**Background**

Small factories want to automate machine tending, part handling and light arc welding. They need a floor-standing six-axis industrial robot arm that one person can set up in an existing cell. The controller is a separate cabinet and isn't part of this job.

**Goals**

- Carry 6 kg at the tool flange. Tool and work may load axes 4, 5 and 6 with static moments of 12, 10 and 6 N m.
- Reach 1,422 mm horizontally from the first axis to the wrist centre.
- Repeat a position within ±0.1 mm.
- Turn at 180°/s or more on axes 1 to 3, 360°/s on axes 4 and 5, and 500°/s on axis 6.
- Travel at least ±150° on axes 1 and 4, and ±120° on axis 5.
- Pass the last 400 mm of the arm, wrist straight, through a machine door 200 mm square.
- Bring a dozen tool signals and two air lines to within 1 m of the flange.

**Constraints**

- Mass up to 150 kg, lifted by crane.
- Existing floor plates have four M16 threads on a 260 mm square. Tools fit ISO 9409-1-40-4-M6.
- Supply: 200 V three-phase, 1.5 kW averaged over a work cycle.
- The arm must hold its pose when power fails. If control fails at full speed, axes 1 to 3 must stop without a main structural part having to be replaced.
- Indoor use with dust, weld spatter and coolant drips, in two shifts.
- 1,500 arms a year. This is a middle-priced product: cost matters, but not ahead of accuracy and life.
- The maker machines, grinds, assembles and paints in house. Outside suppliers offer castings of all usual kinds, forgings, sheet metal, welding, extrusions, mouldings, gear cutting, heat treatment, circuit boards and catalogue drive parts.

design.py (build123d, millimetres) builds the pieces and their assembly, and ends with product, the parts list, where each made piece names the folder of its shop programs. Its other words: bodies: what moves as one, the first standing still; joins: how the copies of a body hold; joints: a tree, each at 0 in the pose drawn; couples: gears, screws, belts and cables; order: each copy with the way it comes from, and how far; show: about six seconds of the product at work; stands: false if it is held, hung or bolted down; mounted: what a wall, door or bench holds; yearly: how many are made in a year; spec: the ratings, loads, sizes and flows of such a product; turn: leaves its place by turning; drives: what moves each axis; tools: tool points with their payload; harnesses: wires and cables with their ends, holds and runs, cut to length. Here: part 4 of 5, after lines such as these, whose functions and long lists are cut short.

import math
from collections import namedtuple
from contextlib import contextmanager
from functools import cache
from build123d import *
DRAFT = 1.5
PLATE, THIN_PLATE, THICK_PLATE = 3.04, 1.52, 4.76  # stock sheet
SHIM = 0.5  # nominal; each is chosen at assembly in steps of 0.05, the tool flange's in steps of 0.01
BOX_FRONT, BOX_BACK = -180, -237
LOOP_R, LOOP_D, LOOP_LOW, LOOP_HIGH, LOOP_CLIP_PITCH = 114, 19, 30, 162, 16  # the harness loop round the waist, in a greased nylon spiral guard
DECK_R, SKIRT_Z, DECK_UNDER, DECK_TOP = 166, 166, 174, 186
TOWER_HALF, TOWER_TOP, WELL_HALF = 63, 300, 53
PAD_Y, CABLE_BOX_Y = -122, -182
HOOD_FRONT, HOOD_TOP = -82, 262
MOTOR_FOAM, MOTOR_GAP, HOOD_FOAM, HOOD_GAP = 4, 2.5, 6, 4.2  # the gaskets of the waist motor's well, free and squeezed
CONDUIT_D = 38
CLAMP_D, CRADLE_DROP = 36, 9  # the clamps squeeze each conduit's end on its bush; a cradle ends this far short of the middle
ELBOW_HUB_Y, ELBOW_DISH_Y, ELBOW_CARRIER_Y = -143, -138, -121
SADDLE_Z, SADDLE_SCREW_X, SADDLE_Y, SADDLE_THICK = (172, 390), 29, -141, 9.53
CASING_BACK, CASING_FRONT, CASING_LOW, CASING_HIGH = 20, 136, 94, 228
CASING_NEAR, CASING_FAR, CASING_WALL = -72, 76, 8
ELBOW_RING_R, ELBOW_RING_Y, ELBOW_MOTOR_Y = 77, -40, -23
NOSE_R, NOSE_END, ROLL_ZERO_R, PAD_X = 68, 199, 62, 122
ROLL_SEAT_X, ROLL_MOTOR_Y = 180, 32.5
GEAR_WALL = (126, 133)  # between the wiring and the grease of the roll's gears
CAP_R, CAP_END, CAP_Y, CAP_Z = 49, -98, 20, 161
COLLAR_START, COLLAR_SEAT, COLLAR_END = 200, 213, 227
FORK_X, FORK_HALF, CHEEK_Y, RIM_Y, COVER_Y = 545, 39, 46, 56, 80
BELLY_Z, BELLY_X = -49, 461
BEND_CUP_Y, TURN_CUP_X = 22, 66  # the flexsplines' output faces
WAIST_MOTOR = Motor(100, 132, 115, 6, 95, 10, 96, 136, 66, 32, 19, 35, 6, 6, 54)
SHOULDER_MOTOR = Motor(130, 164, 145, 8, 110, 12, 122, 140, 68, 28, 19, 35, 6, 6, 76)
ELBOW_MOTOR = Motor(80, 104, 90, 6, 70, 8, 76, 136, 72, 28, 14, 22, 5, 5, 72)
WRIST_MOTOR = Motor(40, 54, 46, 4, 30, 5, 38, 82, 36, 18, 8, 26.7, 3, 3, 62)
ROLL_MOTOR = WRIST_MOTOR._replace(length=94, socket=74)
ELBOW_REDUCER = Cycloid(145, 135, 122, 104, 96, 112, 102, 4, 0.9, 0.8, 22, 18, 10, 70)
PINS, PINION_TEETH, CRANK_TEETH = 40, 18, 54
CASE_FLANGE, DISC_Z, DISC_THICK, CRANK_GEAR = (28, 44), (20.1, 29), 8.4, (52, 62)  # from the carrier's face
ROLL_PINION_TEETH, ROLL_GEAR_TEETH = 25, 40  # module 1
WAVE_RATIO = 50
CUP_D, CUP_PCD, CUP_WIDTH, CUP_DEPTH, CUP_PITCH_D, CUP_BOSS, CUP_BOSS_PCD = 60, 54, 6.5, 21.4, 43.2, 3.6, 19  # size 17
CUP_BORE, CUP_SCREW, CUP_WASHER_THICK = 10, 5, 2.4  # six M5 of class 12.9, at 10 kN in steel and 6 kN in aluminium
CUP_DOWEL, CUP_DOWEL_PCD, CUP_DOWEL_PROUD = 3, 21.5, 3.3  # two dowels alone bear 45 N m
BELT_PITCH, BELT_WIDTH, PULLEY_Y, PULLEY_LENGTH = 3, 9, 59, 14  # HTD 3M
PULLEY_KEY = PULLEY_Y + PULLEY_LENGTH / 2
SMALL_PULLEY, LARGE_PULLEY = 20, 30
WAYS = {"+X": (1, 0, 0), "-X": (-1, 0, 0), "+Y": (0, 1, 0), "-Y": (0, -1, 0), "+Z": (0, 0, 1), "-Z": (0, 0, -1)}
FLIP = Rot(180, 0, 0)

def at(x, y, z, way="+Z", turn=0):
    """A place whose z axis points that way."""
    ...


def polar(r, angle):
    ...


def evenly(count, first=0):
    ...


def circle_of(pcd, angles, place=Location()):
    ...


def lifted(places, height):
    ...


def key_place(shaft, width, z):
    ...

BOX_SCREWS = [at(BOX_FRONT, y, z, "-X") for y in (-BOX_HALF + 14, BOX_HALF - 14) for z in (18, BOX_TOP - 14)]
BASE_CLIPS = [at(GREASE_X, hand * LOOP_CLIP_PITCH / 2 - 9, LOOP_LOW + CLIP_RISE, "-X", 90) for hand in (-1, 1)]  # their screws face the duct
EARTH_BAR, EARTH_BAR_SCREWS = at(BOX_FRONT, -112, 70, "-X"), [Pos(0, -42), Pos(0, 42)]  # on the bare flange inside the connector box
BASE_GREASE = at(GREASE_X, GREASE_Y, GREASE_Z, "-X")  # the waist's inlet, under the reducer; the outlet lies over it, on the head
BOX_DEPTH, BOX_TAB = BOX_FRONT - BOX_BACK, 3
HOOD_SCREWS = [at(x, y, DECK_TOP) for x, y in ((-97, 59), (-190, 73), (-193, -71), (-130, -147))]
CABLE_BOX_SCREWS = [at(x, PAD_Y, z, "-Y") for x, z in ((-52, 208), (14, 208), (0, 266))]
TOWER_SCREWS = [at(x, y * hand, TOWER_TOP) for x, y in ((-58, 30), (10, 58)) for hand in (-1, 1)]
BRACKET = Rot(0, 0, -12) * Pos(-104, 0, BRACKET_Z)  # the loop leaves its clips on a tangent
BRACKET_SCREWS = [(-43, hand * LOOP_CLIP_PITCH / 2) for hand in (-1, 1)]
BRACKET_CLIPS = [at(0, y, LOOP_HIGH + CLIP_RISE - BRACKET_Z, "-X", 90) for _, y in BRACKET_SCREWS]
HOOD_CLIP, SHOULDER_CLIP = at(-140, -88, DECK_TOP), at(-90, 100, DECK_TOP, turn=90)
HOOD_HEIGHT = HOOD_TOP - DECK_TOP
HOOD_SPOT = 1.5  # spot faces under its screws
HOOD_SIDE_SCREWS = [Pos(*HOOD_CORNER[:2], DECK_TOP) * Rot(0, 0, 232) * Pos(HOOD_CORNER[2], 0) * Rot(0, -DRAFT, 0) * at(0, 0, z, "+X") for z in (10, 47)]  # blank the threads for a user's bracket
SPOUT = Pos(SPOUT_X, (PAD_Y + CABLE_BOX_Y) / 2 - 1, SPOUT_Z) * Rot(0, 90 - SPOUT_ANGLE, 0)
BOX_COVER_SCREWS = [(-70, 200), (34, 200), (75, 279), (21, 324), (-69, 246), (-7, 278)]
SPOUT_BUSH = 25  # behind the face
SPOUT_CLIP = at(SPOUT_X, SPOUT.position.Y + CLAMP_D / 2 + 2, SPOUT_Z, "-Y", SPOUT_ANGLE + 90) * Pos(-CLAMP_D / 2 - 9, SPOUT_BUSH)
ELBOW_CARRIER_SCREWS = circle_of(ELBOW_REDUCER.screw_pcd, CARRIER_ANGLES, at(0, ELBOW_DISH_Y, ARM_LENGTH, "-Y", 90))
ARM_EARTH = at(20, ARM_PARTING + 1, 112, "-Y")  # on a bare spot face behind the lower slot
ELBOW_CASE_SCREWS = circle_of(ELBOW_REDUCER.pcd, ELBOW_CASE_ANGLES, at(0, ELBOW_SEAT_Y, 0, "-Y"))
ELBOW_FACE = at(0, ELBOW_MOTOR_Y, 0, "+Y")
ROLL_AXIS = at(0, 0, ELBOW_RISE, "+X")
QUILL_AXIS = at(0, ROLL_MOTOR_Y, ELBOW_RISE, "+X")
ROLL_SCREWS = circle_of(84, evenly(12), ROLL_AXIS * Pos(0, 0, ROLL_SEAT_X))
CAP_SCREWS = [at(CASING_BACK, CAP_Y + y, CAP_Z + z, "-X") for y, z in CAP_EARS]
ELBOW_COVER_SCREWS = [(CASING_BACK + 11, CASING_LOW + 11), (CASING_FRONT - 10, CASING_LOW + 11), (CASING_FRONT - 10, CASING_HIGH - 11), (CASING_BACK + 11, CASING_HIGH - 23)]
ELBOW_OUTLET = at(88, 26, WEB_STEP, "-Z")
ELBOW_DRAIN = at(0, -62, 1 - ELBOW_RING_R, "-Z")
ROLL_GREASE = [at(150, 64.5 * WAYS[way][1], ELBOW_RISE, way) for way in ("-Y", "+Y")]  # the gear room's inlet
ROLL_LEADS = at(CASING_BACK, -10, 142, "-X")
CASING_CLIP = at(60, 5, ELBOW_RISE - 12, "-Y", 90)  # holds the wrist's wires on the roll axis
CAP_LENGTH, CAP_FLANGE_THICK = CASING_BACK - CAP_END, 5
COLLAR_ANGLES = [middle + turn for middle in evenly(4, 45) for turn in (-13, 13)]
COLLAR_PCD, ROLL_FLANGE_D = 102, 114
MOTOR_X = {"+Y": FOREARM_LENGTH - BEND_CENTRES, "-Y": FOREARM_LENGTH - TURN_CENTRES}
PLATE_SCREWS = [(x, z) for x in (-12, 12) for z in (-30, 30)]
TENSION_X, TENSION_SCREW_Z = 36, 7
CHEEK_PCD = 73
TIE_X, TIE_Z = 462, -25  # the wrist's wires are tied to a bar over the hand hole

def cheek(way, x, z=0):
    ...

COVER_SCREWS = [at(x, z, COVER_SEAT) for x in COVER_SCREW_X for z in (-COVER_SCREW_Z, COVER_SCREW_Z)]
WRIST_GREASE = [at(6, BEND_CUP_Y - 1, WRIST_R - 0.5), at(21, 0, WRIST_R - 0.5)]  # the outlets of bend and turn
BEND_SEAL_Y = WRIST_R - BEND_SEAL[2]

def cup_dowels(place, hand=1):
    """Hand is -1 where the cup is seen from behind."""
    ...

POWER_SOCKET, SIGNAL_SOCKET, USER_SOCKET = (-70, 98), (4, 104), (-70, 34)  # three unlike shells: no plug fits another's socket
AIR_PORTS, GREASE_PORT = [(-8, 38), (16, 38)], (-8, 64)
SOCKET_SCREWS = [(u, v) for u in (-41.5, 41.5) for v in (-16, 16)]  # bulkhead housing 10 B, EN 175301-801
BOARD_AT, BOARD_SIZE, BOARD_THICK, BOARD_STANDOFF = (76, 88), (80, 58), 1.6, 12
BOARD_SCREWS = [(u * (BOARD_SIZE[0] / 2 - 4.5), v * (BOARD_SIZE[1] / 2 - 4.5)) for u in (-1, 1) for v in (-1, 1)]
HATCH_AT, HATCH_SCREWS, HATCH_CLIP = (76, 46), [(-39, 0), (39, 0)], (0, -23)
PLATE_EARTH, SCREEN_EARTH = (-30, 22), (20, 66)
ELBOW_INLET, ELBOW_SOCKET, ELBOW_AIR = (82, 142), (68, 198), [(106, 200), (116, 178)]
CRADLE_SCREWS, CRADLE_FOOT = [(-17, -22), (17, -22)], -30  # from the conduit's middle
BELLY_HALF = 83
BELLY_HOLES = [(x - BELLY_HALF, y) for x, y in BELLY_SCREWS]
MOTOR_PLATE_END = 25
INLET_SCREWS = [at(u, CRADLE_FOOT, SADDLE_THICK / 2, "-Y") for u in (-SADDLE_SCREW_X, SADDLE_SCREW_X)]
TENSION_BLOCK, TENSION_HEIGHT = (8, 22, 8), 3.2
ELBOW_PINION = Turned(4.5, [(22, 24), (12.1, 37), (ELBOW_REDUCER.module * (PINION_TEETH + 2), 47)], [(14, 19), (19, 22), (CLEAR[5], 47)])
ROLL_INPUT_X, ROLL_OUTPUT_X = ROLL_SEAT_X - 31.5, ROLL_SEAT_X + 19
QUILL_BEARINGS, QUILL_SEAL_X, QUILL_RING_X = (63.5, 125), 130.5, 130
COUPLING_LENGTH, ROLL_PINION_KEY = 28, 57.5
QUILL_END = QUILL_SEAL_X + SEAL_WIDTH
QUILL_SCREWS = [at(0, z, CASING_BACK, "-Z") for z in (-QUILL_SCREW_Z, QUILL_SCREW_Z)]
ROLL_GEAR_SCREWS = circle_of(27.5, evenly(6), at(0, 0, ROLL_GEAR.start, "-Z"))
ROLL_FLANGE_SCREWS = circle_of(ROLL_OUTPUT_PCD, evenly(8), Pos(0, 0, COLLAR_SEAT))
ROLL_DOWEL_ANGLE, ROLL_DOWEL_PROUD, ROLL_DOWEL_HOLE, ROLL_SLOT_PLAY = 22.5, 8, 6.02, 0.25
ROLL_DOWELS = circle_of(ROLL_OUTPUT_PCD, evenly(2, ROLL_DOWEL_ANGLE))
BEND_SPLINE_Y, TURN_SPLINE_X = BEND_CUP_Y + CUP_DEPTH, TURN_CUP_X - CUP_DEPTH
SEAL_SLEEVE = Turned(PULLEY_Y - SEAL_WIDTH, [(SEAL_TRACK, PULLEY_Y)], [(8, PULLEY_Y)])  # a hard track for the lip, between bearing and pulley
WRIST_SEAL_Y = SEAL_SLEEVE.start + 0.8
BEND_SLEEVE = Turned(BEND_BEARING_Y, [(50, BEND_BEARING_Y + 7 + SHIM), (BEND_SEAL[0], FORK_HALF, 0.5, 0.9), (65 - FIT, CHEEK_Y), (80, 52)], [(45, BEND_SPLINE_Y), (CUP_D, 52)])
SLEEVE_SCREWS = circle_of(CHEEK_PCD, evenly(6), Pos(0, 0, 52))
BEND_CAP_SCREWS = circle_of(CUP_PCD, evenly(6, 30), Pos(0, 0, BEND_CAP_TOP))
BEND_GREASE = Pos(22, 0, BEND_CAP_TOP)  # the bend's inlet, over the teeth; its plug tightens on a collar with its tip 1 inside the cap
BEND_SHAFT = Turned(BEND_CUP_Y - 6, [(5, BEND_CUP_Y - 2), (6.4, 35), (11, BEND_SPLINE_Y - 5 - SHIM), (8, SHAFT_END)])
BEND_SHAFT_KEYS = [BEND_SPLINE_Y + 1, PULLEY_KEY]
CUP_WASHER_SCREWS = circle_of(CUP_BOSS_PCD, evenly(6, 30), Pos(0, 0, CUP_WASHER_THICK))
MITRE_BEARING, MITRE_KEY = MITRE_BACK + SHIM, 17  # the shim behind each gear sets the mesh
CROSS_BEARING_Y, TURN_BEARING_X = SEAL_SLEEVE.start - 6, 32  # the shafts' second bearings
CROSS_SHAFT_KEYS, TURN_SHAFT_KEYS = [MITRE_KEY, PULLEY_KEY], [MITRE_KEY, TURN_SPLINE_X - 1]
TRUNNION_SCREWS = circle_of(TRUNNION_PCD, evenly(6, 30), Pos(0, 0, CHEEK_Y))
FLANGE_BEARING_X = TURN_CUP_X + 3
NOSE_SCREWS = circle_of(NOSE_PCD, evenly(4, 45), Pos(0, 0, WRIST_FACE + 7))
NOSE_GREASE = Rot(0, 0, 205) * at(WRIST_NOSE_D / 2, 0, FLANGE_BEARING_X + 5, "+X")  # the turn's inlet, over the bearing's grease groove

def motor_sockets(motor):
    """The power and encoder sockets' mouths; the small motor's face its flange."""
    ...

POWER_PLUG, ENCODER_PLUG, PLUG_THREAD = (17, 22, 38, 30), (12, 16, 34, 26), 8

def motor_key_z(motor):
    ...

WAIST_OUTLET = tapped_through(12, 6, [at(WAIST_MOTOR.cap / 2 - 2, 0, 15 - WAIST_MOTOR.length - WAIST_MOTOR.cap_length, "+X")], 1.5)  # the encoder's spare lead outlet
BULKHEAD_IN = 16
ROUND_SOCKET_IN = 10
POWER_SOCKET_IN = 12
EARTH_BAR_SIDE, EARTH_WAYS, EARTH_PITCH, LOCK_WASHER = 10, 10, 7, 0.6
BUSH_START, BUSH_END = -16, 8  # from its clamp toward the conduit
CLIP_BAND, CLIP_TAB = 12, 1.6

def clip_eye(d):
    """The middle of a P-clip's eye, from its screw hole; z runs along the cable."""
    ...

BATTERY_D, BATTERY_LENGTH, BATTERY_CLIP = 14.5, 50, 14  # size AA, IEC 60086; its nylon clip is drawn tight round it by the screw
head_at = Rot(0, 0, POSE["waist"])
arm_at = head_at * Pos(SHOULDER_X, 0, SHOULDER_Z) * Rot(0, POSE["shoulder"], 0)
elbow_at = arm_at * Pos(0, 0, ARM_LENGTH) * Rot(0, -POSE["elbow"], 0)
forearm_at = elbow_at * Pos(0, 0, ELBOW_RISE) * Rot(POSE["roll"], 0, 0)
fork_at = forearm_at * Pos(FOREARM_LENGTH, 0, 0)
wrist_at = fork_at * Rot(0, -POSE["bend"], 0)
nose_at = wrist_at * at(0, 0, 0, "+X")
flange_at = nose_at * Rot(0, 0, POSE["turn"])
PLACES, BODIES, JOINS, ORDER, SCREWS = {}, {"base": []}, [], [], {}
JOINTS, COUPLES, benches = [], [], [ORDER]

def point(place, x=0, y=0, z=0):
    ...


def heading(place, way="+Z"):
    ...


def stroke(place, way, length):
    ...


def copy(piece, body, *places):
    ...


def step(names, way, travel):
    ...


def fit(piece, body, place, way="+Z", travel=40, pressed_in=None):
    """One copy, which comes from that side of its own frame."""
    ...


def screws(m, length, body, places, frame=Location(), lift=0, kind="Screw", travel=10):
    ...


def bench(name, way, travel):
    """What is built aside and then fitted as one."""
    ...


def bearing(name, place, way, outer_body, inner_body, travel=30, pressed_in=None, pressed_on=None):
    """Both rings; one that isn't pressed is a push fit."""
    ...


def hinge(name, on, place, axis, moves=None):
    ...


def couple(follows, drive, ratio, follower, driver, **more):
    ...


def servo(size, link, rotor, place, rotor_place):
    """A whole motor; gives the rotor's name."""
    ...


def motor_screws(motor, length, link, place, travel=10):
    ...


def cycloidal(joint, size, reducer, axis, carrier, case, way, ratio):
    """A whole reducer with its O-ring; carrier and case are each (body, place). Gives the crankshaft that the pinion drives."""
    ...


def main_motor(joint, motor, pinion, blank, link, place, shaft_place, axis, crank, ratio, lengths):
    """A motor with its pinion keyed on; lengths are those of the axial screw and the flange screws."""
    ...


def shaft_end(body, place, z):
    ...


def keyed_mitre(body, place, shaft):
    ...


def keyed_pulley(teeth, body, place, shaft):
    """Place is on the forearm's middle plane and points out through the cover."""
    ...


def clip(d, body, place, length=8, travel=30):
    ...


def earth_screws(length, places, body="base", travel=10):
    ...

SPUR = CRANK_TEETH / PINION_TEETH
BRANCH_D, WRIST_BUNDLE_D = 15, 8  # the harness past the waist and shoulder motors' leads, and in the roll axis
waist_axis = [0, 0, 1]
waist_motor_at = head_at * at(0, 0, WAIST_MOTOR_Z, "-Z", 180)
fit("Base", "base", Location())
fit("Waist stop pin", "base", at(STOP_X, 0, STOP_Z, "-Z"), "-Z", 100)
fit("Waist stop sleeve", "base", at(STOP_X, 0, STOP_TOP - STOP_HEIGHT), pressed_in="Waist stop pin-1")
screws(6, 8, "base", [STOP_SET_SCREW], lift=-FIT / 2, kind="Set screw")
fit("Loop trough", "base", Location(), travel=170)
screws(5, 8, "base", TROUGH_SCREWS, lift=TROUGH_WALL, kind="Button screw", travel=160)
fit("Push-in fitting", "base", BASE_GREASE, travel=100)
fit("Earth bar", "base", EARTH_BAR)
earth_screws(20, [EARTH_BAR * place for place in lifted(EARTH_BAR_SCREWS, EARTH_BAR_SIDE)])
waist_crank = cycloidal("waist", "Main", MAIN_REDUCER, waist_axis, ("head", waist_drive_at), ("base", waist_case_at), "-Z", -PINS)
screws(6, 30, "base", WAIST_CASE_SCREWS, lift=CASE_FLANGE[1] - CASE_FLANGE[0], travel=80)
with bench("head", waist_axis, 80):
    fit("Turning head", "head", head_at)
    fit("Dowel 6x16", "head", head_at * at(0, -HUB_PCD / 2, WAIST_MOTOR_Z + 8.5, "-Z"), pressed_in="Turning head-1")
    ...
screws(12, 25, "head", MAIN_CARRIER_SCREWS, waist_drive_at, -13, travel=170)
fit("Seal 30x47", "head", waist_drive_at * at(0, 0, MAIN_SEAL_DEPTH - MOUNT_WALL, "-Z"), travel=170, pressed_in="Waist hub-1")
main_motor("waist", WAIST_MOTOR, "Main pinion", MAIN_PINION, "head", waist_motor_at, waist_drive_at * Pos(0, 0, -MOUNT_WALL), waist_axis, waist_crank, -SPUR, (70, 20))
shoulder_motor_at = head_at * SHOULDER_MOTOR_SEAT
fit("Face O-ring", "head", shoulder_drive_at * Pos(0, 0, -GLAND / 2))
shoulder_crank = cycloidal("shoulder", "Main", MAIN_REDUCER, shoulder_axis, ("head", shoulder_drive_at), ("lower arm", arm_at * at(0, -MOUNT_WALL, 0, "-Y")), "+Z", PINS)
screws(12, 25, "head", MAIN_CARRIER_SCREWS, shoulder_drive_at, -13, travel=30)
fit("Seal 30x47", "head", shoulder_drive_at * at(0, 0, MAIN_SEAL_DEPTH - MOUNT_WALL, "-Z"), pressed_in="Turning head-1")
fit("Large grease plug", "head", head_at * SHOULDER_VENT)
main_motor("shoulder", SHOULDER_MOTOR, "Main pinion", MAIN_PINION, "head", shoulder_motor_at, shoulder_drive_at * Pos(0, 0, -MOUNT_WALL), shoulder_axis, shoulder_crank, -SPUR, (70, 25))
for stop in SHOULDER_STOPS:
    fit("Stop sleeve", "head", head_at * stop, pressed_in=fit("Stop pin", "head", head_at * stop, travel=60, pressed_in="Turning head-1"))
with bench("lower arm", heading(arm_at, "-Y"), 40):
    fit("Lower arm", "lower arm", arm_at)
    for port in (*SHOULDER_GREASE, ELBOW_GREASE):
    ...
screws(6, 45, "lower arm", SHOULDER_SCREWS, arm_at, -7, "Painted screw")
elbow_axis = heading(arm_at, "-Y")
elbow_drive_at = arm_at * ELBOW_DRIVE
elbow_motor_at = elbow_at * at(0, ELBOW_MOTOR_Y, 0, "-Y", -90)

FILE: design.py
with bench("elbow housing", heading(arm_at, "+Y"), 60):
    fit("Elbow housing", "elbow housing", elbow_at)
    elbow_crank = cycloidal("elbow", "Elbow", ELBOW_REDUCER, elbow_axis, ("lower arm", elbow_drive_at), ("elbow housing", elbow_at * at(0, ELBOW_CARRIER_Y, 0, "+Y")), "-Z", PINS)
    screws(6, 30, "elbow housing", ELBOW_CASE_SCREWS, elbow_at, CASE_FLANGE[1] - CASE_FLANGE[0], "Painted screw")
    fit("Grease plug", "elbow housing", elbow_at * ELBOW_DRAIN * Pos(0, 0, -1))
    fit("Lead grommet", "elbow housing", elbow_at * ELBOW_OUTLET, pressed_in="Elbow housing-1")
screws(10, 25, "lower arm", ELBOW_CARRIER_SCREWS, arm_at, -7, "Painted screw")
fit("Seal 22x35", "elbow housing", elbow_at * ELBOW_FACE * Pos(0, 0, -12), travel=100, pressed_in="Elbow housing-1")
# The elbow motor turns with the reducer's case, which adds one turn in 120 to its ratio.
main_motor("elbow", ELBOW_MOTOR, "Elbow pinion", ELBOW_PINION, "elbow housing", elbow_motor_at, elbow_drive_at * Pos(0, 0, ELBOW_MOTOR_Y - ELBOW_CARRIER_Y) * FLIP,
           elbow_axis, elbow_crank, -SPUR - 1 / PINS, (35, 20))

# ---------------------------------------------------------------- roll
roll_axis = heading(elbow_at, "+X")
roll_at, quill_at, collar_at = elbow_at * ROLL_AXIS, elbow_at * QUILL_AXIS, forearm_at * at(0, 0, 0, "+X")
roll_seat_at, roll_motor_at = roll_at * Pos(0, 0, ROLL_SEAT_X), quill_at * at(0, 0, CASING_BACK, turn=180)
hinge("roll", "elbow housing", roll_seat_at * Pos(0, 0, 10), roll_axis, "forearm")
hinge("roll input", "elbow housing", roll_seat_at, roll_axis)
hinge("roll rotor", "elbow housing", roll_motor_at, roll_axis)
fit("Seal 20x28", "elbow housing", roll_at * at(0, 0, GEAR_WALL[1], "-Z"), "-Z", 80, "Elbow housing-1")
for port in ROLL_GREASE:
    fit("Grease plug", "elbow housing", elbow_at * port)
with bench("roll reducer", roll_axis, 80):
    step(copy("Roll reducer housing", "elbow housing", roll_seat_at) + copy("Roll reducer output", "forearm", collar_at * Pos(0, 0, ROLL_SEAT_X))
         + copy("Roll reducer input", "roll input", roll_seat_at), roll_axis, 10)
    fit("Roll gear", "roll input", roll_at, "-Z")
    screws(3, 14, "roll input", ROLL_GEAR_SCREWS, roll_at)
    for place in lifted(ROLL_DOWELS, ROLL_OUTPUT_X - ROLL_DOWEL_PROUD):
        fit("Dowel 6x16", "forearm", collar_at * place, pressed_in="Roll reducer output-1")
screws(3, 16, "elbow housing", ROLL_SCREWS, elbow_at, 8)
fit("Seal 80x100", "elbow housing", roll_at * Pos(0, 0, NOSE_END - 7), pressed_in="Elbow housing-1")
with bench("roll flange", roll_axis, 100):
    fit("Roll flange", "forearm", collar_at)
    fit("Cable liner", "forearm", collar_at, travel=100, pressed_in="Roll flange-1")
    fit("Dowel 6x16", "forearm", collar_at * Pos(COLLAR_PCD / 2, 0, COLLAR_SEAT - 8.5), pressed_in="Roll flange-1")
screws(4, 14, "forearm", ROLL_FLANGE_SCREWS, collar_at, -5)

with bench("roll motor", heading(quill_at, "-Z"), 150):
    fit("Roll quill", "elbow housing", quill_at)
    fit("Quill O-ring", "elbow housing", quill_at * Pos(0, 0, QUILL_RING_X))
    for size, x, way in zip(("698", "6800"), QUILL_BEARINGS, ("-Z", "+Z")):
        bearing(size, quill_at * Pos(0, 0, x), way, "elbow housing", "roll rotor", 60, pressed_in="Roll quill-1")
    fit("Seal 12x22", "elbow housing", quill_at * at(0, 0, QUILL_END, "-Z"), "-Z", pressed_in="Roll quill-1")
    fit("Roll pinion", "roll rotor", quill_at, travel=100)
    fit("Shim", "roll rotor", quill_at * Pos(0, 0, QUILL_BEARINGS[0] - SHIM), "-Z", 60)
    fit("Key 3", "roll rotor", quill_at * key_place(8, 3, ROLL_PINION_KEY), pressed_in="Roll pinion-1")
    coupling = fit("Roll coupling", "roll rotor", quill_at * Pos(0, 0, QUILL_BEARINGS[0] - SHIM - COUPLING_LENGTH), "-Z", 60)
    with bench("keyed roll motor", heading(quill_at, "-Z"), 40):
        roll_shaft = servo("Roll", "elbow housing", "roll rotor", roll_motor_at, quill_at * Pos(0, 0, CASING_BACK))
        fit("Key 3", "roll rotor", quill_at * key_place(8, 3, CASING_BACK + motor_key_z(ROLL_MOTOR)), pressed_in=roll_shaft)
    motor_screws(ROLL_MOTOR, 12, "elbow housing", roll_motor_at)
    JOINS.extend([coupling, shaft, "clamp"] for shaft in ("Roll pinion-1", roll_shaft))
screws(4, 16, "elbow housing", QUILL_SCREWS, quill_at)
couple("roll input", "roll", -WAVE_RATIO, "Roll reducer input-1", "Roll reducer output-1", unit=True)
couple("roll rotor", "roll input", -ROLL_GEAR_TEETH / ROLL_PINION_TEETH, "Roll pinion-1", "Roll gear-1")
with bench("forearm", roll_axis, 40):
    fit("Forearm", "forearm", forearm_at)
    fit("Tie bar", "forearm", forearm_at * at(TIE_X, -45, TIE_Z, "+Y"), travel=110, pressed_in="Forearm-1")
for way, angles in (("+Z", COLLAR_ANGLES[:4]), ("-Z", COLLAR_ANGLES[4:])):  # in beside the neck, from above and from below
    collar_screws = screws(6, 25, "forearm", circle_of(COLLAR_PCD, angles), collar_at, COLLAR_END, "Painted screw")
    ORDER[-1] = {"put": collar_screws, "path": [stroke(forearm_at, "+X", 35), stroke(forearm_at, way, 150)]}

# ---------------------------------------------------------------- wrist
bend_axis, turn_axis = heading(fork_at, "-Y"), heading(nose_at)
left_at, right_at = fork_at * at(0, 0, 0, "+Y"), fork_at * at(0, 0, 0, "-Y")
wrist_left_at, wrist_right_at = wrist_at * at(0, 0, 0, "+Y"), wrist_at * at(0, 0, 0, "-Y")
turn_cup = at(0, 0, TURN_SPLINE_X, "-Z")
hinge("bend", "forearm", fork_at, bend_axis, "wrist")
hinge("turn", "wrist", nose_at * Pos(0, 0, FLANGE_BEARING_X + 5), turn_axis, "flange")
hinge("turn input", "wrist", nose_at * Pos(0, 0, 30), turn_axis)
hinge("cross shaft", "wrist", wrist_right_at * Pos(0, 0, 35), bend_axis)
hinge("bend input", "forearm", left_at * Pos(0, 0, PULLEY_Y - 2), bend_axis)
with bench("wrist", heading(fork_at, "+X"), 130):
    fit("Wrist body", "wrist", wrist_at)
    bearing("6810", wrist_left_at * Pos(0, 0, BEND_SLEEVE.start), "+Z", "wrist", "forearm", pressed_in="Wrist body-1")
    fit("Seal 60x70", "wrist", wrist_left_at * Pos(0, 0, BEND_SEAL_Y), pressed_in="Wrist body-1")
    for place in cup_dowels(wrist_left_at * Pos(0, 0, BEND_CUP_Y + CUP_DOWEL_PROUD)):
        fit("Dowel 3x8", "wrist", place * FLIP, "-Z", pressed_in="Wrist body-1")
    bearing("MR105", wrist_left_at * Pos(0, 0, BEND_SHAFT.start), "+Z", "wrist", "bend input")
    for port in WRIST_GREASE:
        fit("Wrist plug", "wrist", wrist_at * port)
    with bench("turn gear", turn_axis, 50):
        fit("Gear carrier", "wrist", nose_at)
        bearing("698", nose_at * Pos(0, 0, MITRE_BEARING), "-Z", "wrist", "turn input", pressed_in="Gear carrier-1")
        fit("Turn shaft", "turn input", nose_at)
        bearing("698", nose_at * Pos(0, 0, TURN_BEARING_X), "+Z", "wrist", "turn input", pressed_in="Gear carrier-1")
        turn_mitre = keyed_mitre("turn input", nose_at, "Turn shaft-1")
        fit("Key 3", "turn input", nose_at * key_place(8, 3, TURN_SHAFT_KEYS[1]), pressed_in="Turn shaft-1")
        turn_generator = fit("Wave generator", "turn input", nose_at * turn_cup, "-Z")
        shaft_end("turn input", nose_at, TURN_SPLINE_X + 5)
    fit("Circular spline", "wrist", nose_at * turn_cup, "-Z")
    screws(3, 16, "wrist", circle_of(CUP_PCD, evenly(6, 30)), nose_at, TURN_SPLINE_X)
    with bench("wrist nose", turn_axis, 40):
        fit("Wrist nose", "wrist", nose_at)
        bearing("3010", nose_at * Pos(0, 0, FLANGE_BEARING_X), "-Z", "wrist", "flange", 50)
        fit("Bearing nut", "wrist", nose_at, "-Z")
        fit("Wrist plug", "wrist", nose_at * NOSE_GREASE)
        fit("Seal 50x62", "wrist", nose_at * Pos(0, 0, FLANGE_BEARING_X + 12), pressed_in="Wrist nose-1")
        with bench("tool flange", turn_axis, 40):
            fit("Tool flange", "flange", flange_at)
            for place in cup_dowels(flange_at * Pos(0, 0, TURN_CUP_X - CUP_DOWEL_PROUD), -1):
                fit("Dowel 3x12", "flange", place, "-Z", pressed_in="Tool flange-1")
        fit("Flange shim", "flange", flange_at * Pos(0, 0, FLANGE_BEARING_X - SHIM), "-Z")
        fit("Output washer", "flange", flange_at, "-Z")
        turn_flexspline = fit("Flexspline", "flange", flange_at * turn_cup)
        fit("Cup washer", "flange", flange_at * turn_cup * Pos(0, 0, CUP_BOSS - CUP_DEPTH))
        screws(CUP_SCREW, 20, "flange", CUP_WASHER_SCREWS, flange_at * turn_cup, CUP_BOSS - CUP_DEPTH, travel=25)
    screws(4, 14, "wrist", NOSE_SCREWS, nose_at, kind="Painted screw")
with bench("bend sleeve", heading(left_at), 40):
    fit("Bend sleeve", "forearm", left_at)
    fit("Side shim", "forearm", left_at * Pos(0, 0, BEND_SLEEVE.outside[0][1] - SHIM), "-Z")  # takes the side play out of the two large bearings
screws(3, 12, "forearm", SLEEVE_SCREWS, left_at)
with bench("trunnion", bend_axis, 60):
    fit("Trunnion", "wrist", wrist_right_at)
    bearing("698", wrist_right_at * Pos(0, 0, MITRE_BEARING), "-Z", "wrist", "cross shaft", pressed_in="Trunnion-1")
    fit("Cross shaft", "cross shaft", wrist_right_at, travel=60)
    bearing("698", wrist_right_at * Pos(0, 0, CROSS_BEARING_Y), "+Z", "wrist", "cross shaft", 40, pressed_in="Trunnion-1")
    fit("Seal 12x22", "wrist", wrist_right_at * Pos(0, 0, WRIST_SEAL_Y), pressed_in="Trunnion-1")
    cross_mitre = keyed_mitre("cross shaft", wrist_right_at, "Cross shaft-1")
screws(3, 14, "wrist", TRUNNION_SCREWS, wrist_right_at)
bearing("6810", right_at * Pos(0, 0, FORK_HALF), "+Z", "forearm", "wrist", 40, pressed_on="Trunnion-1")
fit("Bearing retainer", "forearm", right_at * Pos(0, 0, CHEEK_Y))
screws(3, 10, "forearm", circle_of(CHEEK_PCD, evenly(6)), right_at, CHEEK_Y + PLATE)
fit("Seal sleeve", "cross shaft", wrist_right_at)
turn_pulley = keyed_pulley(LARGE_PULLEY, "cross shaft", wrist_right_at, "Cross shaft-1")
bend_flexspline = fit("Flexspline", "wrist", wrist_left_at * Pos(0, 0, BEND_SPLINE_Y))
fit("Cup washer", "wrist", wrist_left_at * Pos(0, 0, BEND_CUP_Y + CUP_BOSS))
screws(CUP_SCREW, 14, "wrist", CUP_WASHER_SCREWS, wrist_left_at, BEND_CUP_Y + CUP_BOSS, travel=30)
fit("Circular spline", "forearm", left_at * Pos(0, 0, BEND_SPLINE_Y))
with bench("bend input", heading(left_at), 50):
    fit("Bend shaft", "bend input", left_at)
    fit("Shim", "bend input", left_at * Pos(0, 0, BEND_SHAFT.outside[2][1]))
    fit("Key 3", "bend input", left_at * key_place(8, 3, BEND_SHAFT_KEYS[0]), pressed_in="Bend shaft-1")
    bend_generator = fit("Wave generator", "bend input", left_at * Pos(0, 0, BEND_SPLINE_Y))
    bearing("688", left_at * Pos(0, 0, SEAL_SLEEVE.start - 5), "+Z", "forearm", "bend input")
with bench("bend cap", heading(left_at), 40):
    fit("Bend cap", "forearm", left_at)
    fit("Seal 12x22", "forearm", left_at * Pos(0, 0, WRIST_SEAL_Y), pressed_in="Bend cap-1")
    fit("Sealing ring 6", "forearm", left_at * BEND_GREASE)
    fit("Collar plug", "forearm", left_at * BEND_GREASE * Pos(0, 0, 1))
screws(3, 16, "forearm", BEND_CAP_SCREWS, left_at)
fit("Seal sleeve", "bend input", left_at)
bend_pulley = keyed_pulley(LARGE_PULLEY, "bend input", left_at, "Bend shaft-1")
couple("bend input", "bend", -WAVE_RATIO, bend_generator, bend_flexspline, unit=True)
couple("turn input", "turn", -WAVE_RATIO, turn_generator, turn_flexspline, unit=True)
couple("cross shaft", "turn input", -1, cross_mitre, turn_mitre)

# ---------------------------------------------------------------- harness fittings
# Both harnesses are drawn in finished and tested, with their plugs on; every clip and saddle is tightened on them afterwards.
spout_at, elbow_cover_at = head_at * SPOUT, elbow_at * at(0, CASING_NEAR, 0, "-Y")
inlet_at = elbow_cover_at * Pos(*ELBOW_INLET, PLATE)
CLIPS, BUSHES = {}, {}  # by the name of the hold: the copy and the place of its eye


def harness_clip(name, d, body, place, length=8, travel=30):
    CLIPS[name] = clip(d, body, place, length, travel), place * clip_eye(d)


def conduit_bush(name, body, place, *path):
    BUSHES[name] = copy("Conduit bush", body, place)[0], place
    benches[-1].append({"put": [BUSHES[name][0]], "path": list(path)})


fit("Cable box", "head", head_at, "-Y")
screws(6, 16, "head", CABLE_BOX_SCREWS, head_at, 5, travel=60)
harness_clip("casing", WRIST_BUNDLE_D, "elbow housing", elbow_at * CASING_CLIP, 10, 90)
fit("Spout grommet", "head", spout_at, pressed_in="Cable box-1")
for name, place in zip(("floor", "loop foot"), BASE_CLIPS):
    harness_clip(name, LOOP_D, "base", place, 10, 100)
with bench("loop bracket", waist_axis, 60):
    fit("Loop bracket", "head", head_at * BRACKET)
    for name, place in zip(("deck", "loop head"), BRACKET_CLIPS):
        harness_clip(name, LOOP_D, "head", head_at * BRACKET * place, 6, 50)
screws(5, 14, "head", [Pos(x, y) for x, y in BRACKET_SCREWS], head_at * BRACKET, THICK_PLATE)
harness_clip("hood", BRANCH_D, "head", head_at * HOOD_CLIP * Rot(0, 0, 10))
harness_clip("side", BRANCH_D, "head", head_at * SHOULDER_CLIP)
with bench("spout clamp", heading(head_at, "-Y"), 70):
    conduit_bush("box bush", "head", spout_at * Pos(0, 0, -SPOUT_BUSH), stroke(spout_at, "+Z", 40))
    JOINS.append([fit(f"P-clip {CLAMP_D}", "head", head_at * SPOUT_CLIP, "+Y"), BUSHES["box bush"][0], "clamp"])
screws(5, 10, "head", [SPOUT_CLIP], head_at, CLIP_TAB, "Button screw", 60)
for k, (name, way, to_slot) in enumerate((("low bush", "-Z", 57), ("high bush", "+Z", 92))):
    conduit_bush(name, "lower arm", arm_at * at(0, SADDLE_Y, SADDLE_Z[k], way), stroke(arm_at, way, to_slot), stroke(arm_at, "-Y", 100))
    JOINS.append([f"Conduit saddle-{k + 1}", BUSHES[name][0], "clamp"])  # the conduit pushes its bush into the slack clamp, which is then tightened from outside
arm_earth, = earth_screws(8, [arm_at * ARM_EARTH], "lower arm", 80)
with bench("elbow cover", heading(elbow_cover_at), 45):  # threaded over the harness's loose plugs, which are joined before it is screwed on
    fit("Elbow cover", "elbow housing", elbow_cover_at)
    fit("Inlet cradle", "elbow housing", inlet_at)
    screws(4, 10, "elbow housing", [at(u, v, -PLATE, "-Z") for u, v in CRADLE_SCREWS], inlet_at)
    elbow_socket = fit("User socket", "elbow housing", elbow_cover_at * Pos(*ELBOW_SOCKET, PLATE))
    fit("Socket cap", "elbow housing", elbow_cover_at * Pos(*ELBOW_SOCKET, PLATE), pressed_in=elbow_socket)
    elbow_air = [fit("Air bulkhead", "elbow housing", elbow_cover_at * Pos(*port, PLATE)) for port in ELBOW_AIR]
    conduit_bush("inlet", "elbow housing", inlet_at * Pos(0, 0, SADDLE_THICK / 2), stroke(inlet_at, "+Z", 40))
    JOINS.append([fit("Conduit saddle", "elbow housing", inlet_at), BUSHES["inlet"][0], "clamp"])
    screws(5, 30, "elbow housing", INLET_SCREWS, inlet_at, kind="Painted button screw")
screws(4, 10, "elbow housing", [Pos(u, v) for u, v in ELBOW_COVER_SCREWS], elbow_cover_at, PLATE, "Painted button screw")
for piece, socket in zip(("Power plug", "Encoder plug"), motor_sockets(ELBOW_MOTOR)):
    fit(piece, "elbow housing", elbow_motor_at * socket, travel=20)
fit("Connector box", "base", Location(), "-X")

# ---------------------------------------------------------------- wrist motors and belts
# The turn belt passes the bend axis, so its motor follows the bend too; the couples leave that share to the drive's "with"
wrist_motors_at = {}
for joint, way, teeth, driven, driven_pulley in (("bend", "+Y", SMALL_PULLEY, "bend input", bend_pulley), ("turn", "-Y", LARGE_PULLEY, "cross shaft", turn_pulley)):
    plate_at = forearm_at * cheek(way, MOTOR_X[way])
    wrist_motors_at[joint] = plate_at * Rot(0, 0, 180)
    with bench(f"{joint} motor", heading(plate_at), 120):
        fit("Motor plate", "forearm", plate_at)
        motor_shaft = servo("Wrist", "forearm", f"{joint} rotor", wrist_motors_at[joint], plate_at)
        motor_screws(WRIST_MOTOR, 10, "forearm", plate_at)
        motor_pulley = keyed_pulley(teeth, f"{joint} rotor", plate_at * Pos(0, 0, -CHEEK_Y), motor_shaft)
    screws(4, 12, "forearm", [Pos(x, z) for x, z in PLATE_SCREWS], plate_at, THICK_PLATE)
    fit("Tension block", "forearm", plate_at * Pos(TENSION_X, 0))
    screws(3, 14, "forearm", [Pos(TENSION_X, z) for z in (-TENSION_SCREW_Z, TENSION_SCREW_Z)], plate_at, TENSION_BLOCK[2])
    screws(3, 20, "forearm", [at(MOTOR_PLATE_END + 20, 0, TENSION_HEIGHT, "+X")], plate_at)
    toothed_belt = fit(f"{joint.title()} belt", "forearm", plate_at * Pos(0, 0, PULLEY_KEY + 0.65 - CHEEK_Y))
    hinge(f"{joint} rotor", "forearm", plate_at, bend_axis)
    COUPLES.append({"follows": f"{joint} rotor", "drive": driven, "between": [motor_pulley, driven_pulley], "belt": toothed_belt})

# ---------------------------------------------------------------- covers
panel_at = at(BOX_BACK - THICK_PLATE, 0, 0, "+X")


def outside(u, v):
    return panel_at * at(u, v, 0, "-Z")


board_at = panel_at * Pos(*BOARD_AT, THICK_PLATE + BOARD_STANDOFF)
with bench("connector plate", [-1, 0, 0], 45):
    fit("Connector plate", "base", panel_at)
    fit("Power socket", "base", outside(*POWER_SOCKET))
    screws(4, 8, "base", [Pos(u, v) for u, v in SOCKET_SCREWS], outside(*POWER_SOCKET), 4)
    fit("Signal socket", "base", outside(*SIGNAL_SOCKET))
    base_socket = fit("User socket", "base", outside(*USER_SOCKET))
    base_air = [fit("Air bulkhead", "base", outside(*port)) for port in AIR_PORTS]
    fit("Grease bulkhead", "base", outside(*GREASE_PORT))
    for u, v in BOARD_SCREWS:
        fit("Board spacer", "base", board_at * Pos(u, v, -BOARD_STANDOFF))
    fit("Encoder board", "base", board_at)
    screws(3, 6, "base", [Pos(u, v) for u, v in BOARD_SCREWS], board_at, BOARD_THICK)
    plate_earth, screen_earth = earth_screws(8, [panel_at * Pos(u, v, THICK_PLATE) for u, v in (PLATE_EARTH, SCREEN_EARTH)])
screws(6, 70, "base", BOX_SCREWS, lift=BOX_DEPTH + THICK_PLATE)
hatch_at = panel_at * Pos(*HATCH_AT, -THICK_PLATE)
battery_clip_at = hatch_at * at(*HATCH_CLIP, THICK_PLATE, turn=90)
battery_at = battery_clip_at * clip_eye(BATTERY_CLIP)
with bench("battery hatch", [-1, 0, 0], 45):
    fit("Battery hatch", "base", hatch_at)
    battery_clip = clip(BATTERY_CLIP, "base", battery_clip_at, 6)
    JOINS.append([fit("Battery", "base", battery_at), battery_clip, "clamp"])
screws(4, 10, "base", [Pos(u, v) * FLIP for u, v in HATCH_SCREWS], hatch_at, kind="Painted button screw")
fit("Motor gasket", "head", head_at * Pos(0, 0, TOWER_TOP + (MOTOR_GAP - MOTOR_FOAM) / 2), travel=35)
for place in TOWER_SCREWS:
    fit("Cover spacer", "head", head_at * place)
fit("Motor cover", "head", head_at * Pos(0, 0, TOWER_TOP + MOTOR_GAP), travel=35)
screws(4, 10, "head", TOWER_SCREWS, head_at, MOTOR_GAP + THIN_PLATE, "Painted button screw")
fit("Outlet plug", "head", waist_motor_at * WAIST_OUTLET.places[0])
for place in HOOD_SCREWS:
    fit("Hood pillar", "head", head_at * place)
with bench("rear hood", waist_axis, 90):
    hood_face_at = head_at * Pos(HOOD_FRONT, 0, DECK_TOP) * Rot(0, -DRAFT, 0) * at(0, 0, 0, "+X")
    JOINS.append([fit("Rear hood", "head", head_at), fit("Hood gasket", "head", hood_face_at), "glue"])  # self-adhesive
ORDER[-1] = {"put": ["@rear hood"], "path": [stroke(head_at, "+Z", 2), stroke(head_at, "-X", 2.5), stroke(head_at, "+Z", 90)]}
screws(5, 10, "head", HOOD_SCREWS, head_at, HOOD_HEIGHT - HOOD_SPOT, "Painted screw")
screws(4, 6, "head", HOOD_SIDE_SCREWS, head_at, kind="Painted button screw")
fit("Cable box cover", "head", head_at * at(0, CABLE_BOX_Y, 0, "-Y"))
screws(4, 10, "head", [at(x, CABLE_BOX_Y, z, "-Y") for x, z in BOX_COVER_SCREWS], head_at, PLATE, "Painted button screw")
fit("Elbow cap", "elbow housing", elbow_at * at(CASING_BACK, CAP_Y, CAP_Z, "-X"), travel=120)
screws(4, 12, "elbow housing", CAP_SCREWS, elbow_at, CAP_FLANGE_THICK, "Painted screw")
belly_at = forearm_at * at(BELLY_X - BELLY_HALF, 0, BELLY_Z, "-Z", 180)
fit("Belly plate", "forearm", belly_at)
screws(4, 10, "forearm", [Pos(x, y) for x, y in BELLY_HOLES], belly_at, PLATE, "Button screw")
for way in MOTOR_X:
    cover_at = forearm_at * at(0, RIM_Y * WAYS[way][1], 0, way)
    fit("Forearm cover", "forearm", cover_at)
    screws(4, 14, "forearm", COVER_SCREWS, cover_at, kind="Painted screw")


# The controller's cabinet holds the six servo amplifiers, the brake supply and the stop circuit, which drops the amplifiers'
# contactor and the brake supply. It feeds the arm through the two sockets on the base:
#   200 V three-phase from each axis's amplifier: S 5.7 A, L 7.6 A, U 3.8 A, R 1.3 A, B and T 0.9 A each (power socket, Arm harness, motor plug 1 to 3)
#   earth from the power socket's leading PE contact to the bar on the base casting, and from there to the rear plate, the lower arm and each motor's frame
#   24 V from a brake output for each axis, 0.4 A (power socket, Arm harness, motor plug 5 and 6)
#   5 V, 0.6 A for the encoders (signal socket, 1.5 A fuse on the encoder board, Arm harness); each answers on a twisted RS-485 pair
#   FG, the screens' net: each encoder has one screened cable, whose drain wire goes through the board to an earth screw of its own and on to the controller
#   3.6 V from the battery, through the encoder board, keeps the encoders' turns while the controller is off
# Sixteen wires and two air lines for the tool run from the base to the elbow housing.
# B and T go on in the Wrist harness, which is plugged on in the elbow housing; its wires, loose in a braid, take the roll as twist over 400 mm.
AXIS_LETTERS = "SLURBT"
CONDUIT = f"sleeve {CONDUIT_D}"  # smooth and soft; the wires lie loose in it
SIGNAL_NETS = [net for supply, sign in (("+5V_IN", "+"), ("0V", "-")) for net in (supply, supply, *[f"{axis}_DATA{sign}" for axis in AXIS_LETTERS], "FG", "FG")]
MOTOR_LEADS = {  # size, copy, its dimensions, its place, power plug, encoder plug, AWG, amps
    "S": ("Waist", 1, WAIST_MOTOR, waist_motor_at, "Mini-Fit 2x3", "Micro-Fit 2x3", 18, 5.7),
    "L": ("Shoulder", 1, SHOULDER_MOTOR, shoulder_motor_at, "M17 7", "M12 8", 16, 7.6),
    "U": ("Elbow", 1, ELBOW_MOTOR, elbow_motor_at, "M17 7", "M12 8", 20, 3.8),
    "R": ("Roll", 1, ROLL_MOTOR, roll_motor_at, "Micro-Fit 2x3", "CLIK-Mate 2x3", 24, 1.3),
    "B": ("Wrist", 1, WRIST_MOTOR, wrist_motors_at["bend"], "Micro-Fit 2x3", "CLIK-Mate 2x3", 24, 0.9),
    "T": ("Wrist", 2, WRIST_MOTOR, wrist_motors_at["turn"], "Micro-Fit 2x3", "CLIK-Mate 2x3", 24, 0.9),
}


def encoder_nets(axis):
    return ["+5V", "0V", "BAT", "FG", f"{axis}_DATA+", f"{axis}_DATA-"]


def end(on, by, place, **more):
    return {"on": on, "by": by, "at": point(place), "out": heading(place), "row": heading(place, "+X"), **more}


def contacts(on, place, columns, rows, step_x, step_y):
    """The crimp contacts behind a panel socket."""
    grid = [((column - (columns - 1) / 2) * step_x, (row - (rows - 1) / 2) * step_y) for column in range(columns) for row in range(rows)]
    return end(on, "ferrule", place, pins={str(k + 1): point(place, x, y) for k, (x, y) in enumerate(grid)})


def hold(place, **by):
    return {**by, "at": point(place), "along": heading(place)}


def led(frame, *points):
    return [point(frame, *xyz) for xyz in points]


def behind(panel_point, depth):
    return panel_at * Pos(*panel_point, depth)


def ring_lug(screw_name, place):
    """Its wire leaves along the place's y."""
    return end(screw_name, "ring M5", place * at(0, 0, LOCK_WASHER, "+Y", -90))


def hose(start, stop):
    return {"kind": "PU hose 6x4", "d": 6, "from": start, "to": stop}


def gripped(name, holders=CLIPS, z=0):
    holder, eye = holders[name]
    return hold(eye * Pos(0, 0, z), by=holder, after=holder)


def motor_ends(axis, **more):
    size, number, motor, place, *plugs = MOTOR_LEADS[axis][:6]
    ends = {}
    for lead, part, plug, socket, drawn in zip(("motor", "encoder"), ("stator", "encoder"), plugs, motor_sockets(motor), (("Power", POWER_PLUG), ("Encoder", ENCODER_PLUG))):
        mouth = place * socket
        ends[f"{axis} {lead}"] = end(f"{size} motor {part}-{number}", plug, mouth, keyed=f"marked {axis}", **more)
        if motor is ELBOW_MOTOR:  # its angled shells go on beyond the lead grommet
            piece, (_, _, height, reach) = drawn
            ends[f"{axis} {lead}"].update(drawn=f"{piece} plug-1", at=point(mouth, reach, 0, height), out=heading(mouth, "+X"), row=heading(mouth, "+Y"),
                                          fitted_in_place=True, after=f"{piece} plug-1")
    return ends


def wrist_plugs(way, other):
    """One side of the two inline pairs behind the elbow cover."""
    return {f"wrist {lead}": {"by": plug, "at": point(elbow_at, 74, y, 196), "out": heading(elbow_at, way), "row": heading(elbow_at, "+Z"),
                              "mates": f"{other}.wrist {lead}", "body": "elbow housing", "after": "@elbow cover"}
            for lead, plug, y in (("power", "Micro-Fit 2x6", 6), ("signal", "Micro-Fit 2x7", -16))}


def pins(name, group=0):
    """The six pins of one axis."""
    return [f"{name}.{6 * group + pin}" for pin in range(1, 7)]


def axis_leads(harness, axis, power_from, power_to, signal_from, signal_to):
    awg, amps = MOTOR_LEADS[axis][6:]
    cores = [(f"{axis}_U", awg, "red", amps), (f"{axis}_V", awg, "white", amps), (f"{axis}_W", awg, "blue", amps), ("PE", awg, "green-yellow", 0),
             (f"{axis}_BRAKE+", 24, "black", 0.4), (f"{axis}_BRAKE-", 24, "black", 0.4)]
    harness["wires"] += [[net, start, stop, f"AWG{gauge} {colour} PTFE flex", load] for (net, gauge, colour, load), start, stop in zip(cores, power_from, power_to)]
    start, stop = ([pin.split(".") for pin in plug] for plug in (signal_from, signal_to))
    cores = zip(encoder_nets(axis), start, stop, ("red", "black", "orange", "grey", "blue", "white"), (0.1, 0.1, 0.001, 0, 0.02, 0.02))
    harness["cables"].append({"kind": "6x0.08 screened twisted pair PTFE robot cable, one core the drain", "d": 3.4, "from": start[0][0], "to": stop[0][0],
                              "cores": [[net, first[1], second[1], colour, load] for net, first, second, colour, load in cores]})

def wrist_harness():
    ends = {**wrist_plugs("-X", "Arm"), **motor_ends("B", after="Turn belt-1"), **motor_ends("T", after="Turn belt-1")}  # plugged through the hand hole
    holds = {"casing": gripped("casing"), "bay": hold(forearm_at * at(TIE_X, 0, TIE_Z - 8.2, "+X"), tie="Tie bar-1")}
    runs = [
        ["wrist power", 85, *led(elbow_at, (42, 5, 176)), "casing"], ["wrist signal", 85, *led(elbow_at, (38, -9, 176)), "casing"],
        {"via": ["casing", 408, *led(forearm_at, (122, 0, 0), (215, 0, 0), (415, 0, -30)), "bay"], "cover": "braid"},
        {"via": ["bay", 205, *led(forearm_at, (482, -16, -28), (460, -22, 0), (430, 0, 27), (398, 22, 22)), "B motor"], "cover": "braid"},
        {"via": ["bay", 240, *led(forearm_at, (494, -7, -32), (514, 14, -32), (492, 35, -32), (415, 35, -28), (392, 18, -10)), "B encoder"], "cover": "braid"},
        ["bay", 80, *led(forearm_at, (484, -26, -24)), "T motor"], ["bay", 102, *led(forearm_at, (486, -14, -30), (481, -31, -10)), "T encoder"],
    ]
    harness = {"name": "Wrist", "after": "Cable box-1", "ends": ends, "holds": holds, "runs": runs, "wires": [], "cables": []}
    for k, axis in enumerate("BT"):
        axis_leads(harness, axis, pins("wrist power", k), pins(f"{axis} motor"), pins("wrist signal", k), pins(f"{axis} encoder"))
    return harness


def arm_harness():
    ends = {"power": contacts("Power socket-1", behind(POWER_SOCKET, POWER_SOCKET_IN), 7, 6, 7, 5),
            "earth bar": contacts("Earth bar-1", EARTH_BAR * at(EARTH_BAR_SIDE / 2, 0, EARTH_BAR_SIDE / 2, "+X"), EARTH_WAYS, 1, EARTH_PITCH, 0),
            "plate earth": ring_lug(plate_earth, behind(PLATE_EARTH, THICK_PLATE)),
            "arm earth": ring_lug(arm_earth, arm_at * ARM_EARTH * Rot(0, 0, 90)),
            "user in": contacts(base_socket, behind(USER_SOCKET, ROUND_SOCKET_IN), 4, 4, 3.5, 3.5),
            "user out": contacts(elbow_socket, elbow_cover_at * at(*ELBOW_SOCKET, PLATE - ROUND_SOCKET_IN, "-Z"), 4, 4, 3.5, 3.5),
            **{f"{axis} board": {"board": "Encoder board-1", "ref": f"J{k + 2}", "keyed": f"marked {axis}"} for k, axis in enumerate(AXIS_LETTERS)},
            **motor_ends("S"), **motor_ends("L"), **motor_ends("U"), **motor_ends("R", after="@elbow cover"), **wrist_plugs("+X", "Wrist")}
    ends["power"]["pins"]["PE"] = point(behind(POWER_SOCKET, POWER_SOCKET_IN), -27)
    wires = [["PE", "power.PE", "earth bar.7", "AWG14 green-yellow flex"], ["PE", "earth bar.8", "plate earth.1", "AWG14 green-yellow flex"],
             ["PE", "earth bar.9", "arm earth.1", "AWG18 green-yellow PTFE flex"]]
    wires += [[f"USER{pin}", f"user in.{pin}", f"user out.{pin}", "AWG26 grey PTFE flex", 0.5] for pin in range(1, 17)]
    cables = []
    for k in range(2):
        ends[f"air in {k + 1}"] = end(base_air[k], "fitting", behind(AIR_PORTS[k], BULKHEAD_IN))
        ends[f"air out {k + 1}"] = end(elbow_air[k], "fitting", elbow_cover_at * at(*ELBOW_AIR[k], PLATE - BULKHEAD_IN, "-Z"))
        cables.append(hose(f"air in {k + 1}", f"air out {k + 1}"))
    holds = {
        **{name: gripped(name) for name in ("floor", "loop foot", "loop head", "deck", "side", "hood")},
        **{name: gripped(name, BUSHES, BUSH_END - 20) for name in BUSHES},
        **{f"{name} end": hold(eye * Pos(0, 0, BUSH_END)) for name, (_, eye) in BUSHES.items()},
        "box": hold(Pos(-152, -60, 40) * Rot(0, 0, 5) * Rot(0, 105, 0)),
        "board": hold(Pos(-184, 28, 56) * Rot(105, 0, 0)),
        "S": hold(head_at * at(-100, 0, 220, "+X")),
        "door": hold(head_at * Pos(-162, 26, 204) * Rot(0, 0, -20) * at(0, 0, 0, "+Y")),
        "L": hold(head_at * Pos(55, 92, 285) * Rot(0, 35, 0)),
        "spout": hold(spout_at * Pos(0, 0, -3), by="Spout grommet-1"),
        "U": hold(elbow_at * Pos(76, 60, -62) * Rot(0, 50, 0)),
        "R": hold(elbow_at * ROLL_LEADS * Pos(0, 0, 12)),
    }
    runs = [
        ["power", 110, "box"], ["earth bar", 70, "box"], ["plate earth", 115, "box"], ["user in", 85, "box"], ["air in 1", 105, "box"], ["air in 2", 125, "box"],
        *[[f"{axis} board", length, "board"] for axis, length in zip(AXIS_LETTERS, (60, 80, 100, 50, 70, 95))],
        {"via": ["board", 105, "box"], "cover": "braid"},
        {"via": ["box", 68, "floor"], "cover": "braid"},
        {"via": ["floor", LOOP_CLIP_PITCH, "loop foot", 690, *[[*polar(LOOP_R, angle), z] for angle, z in WAIST_LOOP], "loop head", LOOP_CLIP_PITCH, "deck"],
         "cover": "spiral"},
        {"via": ["deck", 138, *led(head_at, (-116, -32, 184), (-128, -22, 214)), "S"], "cover": "braid"},
        ["S", 40, "S motor"], ["S", 45, "S encoder"],
        {"via": ["deck", 150, *led(head_at, (-121, -30, 184), (-152, -28, 206)), "door"], "cover": "braid"},
        {"via": ["door", 125, *led(head_at, (-132, 72, 200)), "side"], "cover": "sleeve 14"},
        {"via": ["side", 175, *led(head_at, (-20, 110, 215)), "L"], "cover": "sleeve 14"},
        {"via": ["L", 80, "L motor"], "cover": "sleeve"}, {"via": ["L", 95, "L encoder"], "cover": "sleeve"},
        {"via": ["deck", 120, *led(head_at, (-112, -26, 172), (-118, -56, 194)), "hood"], "cover": "braid"},
        {"via": ["hood", 222, *led(head_at, (-108, -128, 210), (-78, -146, 223), (-10, -152, 244)), "box bush"], "cover": "braid"},
        *[[name, 20, f"{name} end"] for name in BUSHES],
        {"via": ["box bush end", SPOUT_BUSH - BUSH_END - 3, "spout", 360, *led(head_at, (90, -168, 348), (124, -196, 396)),
                 *led(arm_at, (-4, -206, 6), (0, -188, 68), (0, -157, 122)), "low bush end"], "cover": CONDUIT},
        {"via": ["low bush", 195, "high bush"], "cover": "braid"}, ["low bush end", 75, "arm earth"],
        {"via": ["high bush end", 492, *led(arm_at, (-9, -160, 461), (-47, -197, 527), (-80, -198, 586), (-66, -191, 645), (-22, -170, 696), (40, -140, 738)), "inlet end"],
         "cover": CONDUIT},
        ["inlet", 85, "user out"], ["inlet", 100, "air out 1"], ["inlet", 95, "air out 2"],
        {"via": ["inlet", 290, *led(elbow_at, (84, -20, 126), (88, 26, 84), (88, 26, 30), (99, 42, -24)), "U"], "cover": "conduit 7"},
        {"via": ["U", 52, "U motor"], "cover": "sleeve"}, {"via": ["U", 60, "U encoder"], "cover": "sleeve"},
        {"via": ["inlet", 115, *led(elbow_at, (68, -24, 138), (36, -10, 142)), "R"], "cover": "braid"},
        ["R", 62, "R motor"], ["R", 70, "R encoder"],
        ["inlet", 135, *led(elbow_at, (92, -26, 150), (108, -2, 180)), "wrist power"], ["inlet", 120, *led(elbow_at, (92, -30, 150), (108, -18, 180)), "wrist signal"],
    ]
    harness = {"name": "Arm", "after": "Spout grommet-1", "ends": ends, "holds": holds, "runs": runs, "wires": wires, "cables": cables}
    for k, axis in enumerate(AXIS_LETTERS):
        supply = pins("power", k)
        supply[3] = f"earth bar.{k + 1}"
        motor, encoder = (pins("wrist power", k - 4), pins("wrist signal", k - 4)) if axis in "BT" else (pins(f"{axis} motor"), pins(f"{axis} encoder"))
        axis_leads(harness, axis, supply, motor, pins(f"{axis} board"), encoder)
    return harness


def signal_harness():
    """Three screened cables of two pairs, each with its drain on a contact of its own, beside the supply's wires."""
    ends = {"socket": contacts("Signal socket-1", behind(SIGNAL_SOCKET, ROUND_SOCKET_IN), 5, 4, 3, 3), "board": {"board": "Encoder board-1", "ref": "J1"},
            "screen earth": ring_lug(screen_earth, behind(SCREEN_EARTH, THICK_PLATE))}
    del ends["socket"]["pins"]["20"]
    numbered = list(enumerate(SIGNAL_NETS, 1))
    *drains, earth = [pin for pin, net in numbered if net == "FG"]
    colours = {"+5V_IN": "red", "0V": "black"}
    wires = [[net, f"socket.{pin}", f"board.{pin}", f"AWG24 {colours[net]}", 0.3] for pin, net in numbered if net in colours]
    cables = [{"kind": "5x0.08 screened twisted pair PTFE cable, one core the drain", "d": 3.2, "from": "socket", "to": "board",
               "cores": [[net, str(pin), str(pin), {"+": "blue", "-": "white", "G": "grey"}[net[-1]], 0.02] for pin, net in numbered if pin == drain or net[0] in axes]}
              for axes, drain in zip(("SL", "UR", "BT"), drains)]
    return {"name": "Signal", "after": screen_earth, "ends": ends, "runs": [["socket", 110, "board"], ["board", 80, "screen earth"]],
            "wires": [*wires, ["FG", f"board.{earth}", "screen earth.1", "AWG20 green"]], "cables": cables}


# The waist's loop lies on the trough's floor, turns up and comes back under the deck: (angle, height).
WAIST_LOOP = [*[(angle, LOOP_LOW) for angle in (150, 120, 88, 60)], (36, 49), (27, 96), (36, 143), *[(angle, LOOP_HIGH) for angle in (60, 90, 130, 160)]]
HARNESSES = [
    wrist_harness(),
    arm_harness(),
    signal_harness(),
    {"name": "Battery", "after": "@connector plate",
     "ends": {"cell": end("Battery-1", "lead", battery_at * at(0, 0, -BATTERY_LENGTH / 2, "-Z")), "board": {"board": "Encoder board-1", "ref": "J8"}},
     "runs": [{"via": ["cell", 110, [-222, 116, 46], [-232, 90, 54], "board"], "cover": "twisted"}],
     "wires": [["CELL1", "cell.1", "board.1", "AWG26 red", 0.001], ["0V", "cell.2", "board.2", "AWG26 black", 0.001]]},
    {"name": "Grease inlet", "after": "Connector box-1",
     "ends": {"panel": end("Grease bulkhead-1", "fitting", behind(GREASE_PORT, BULKHEAD_IN)), "reducer": end("Push-in fitting-1", "fitting", BASE_GREASE * Pos(0, 0, 18))},
     "runs": [["panel", 165, [BOX_FRONT + 20, -10, 34], "reducer"]], "cables": [hose("panel", "reducer")]},
]

# ================================================================ the product
BLUE = "#1f80e0 paint"


def made(material, finish, *names):
    return {name: {"folder": name.lower().replace(" ", "_"), "material": material, "finish": finish} for name in names}


def bought(what, material, finish, grams, **more):
    return {"bought": what, "material": material, "finish": finish, "grams": grams, **more}


def threads(holes):
    return [{"male": False, "d": holes.d, "pitch": holes.pitch, "from": point(place), "to": point(place, z=-holes.depth)} for place in holes.places]
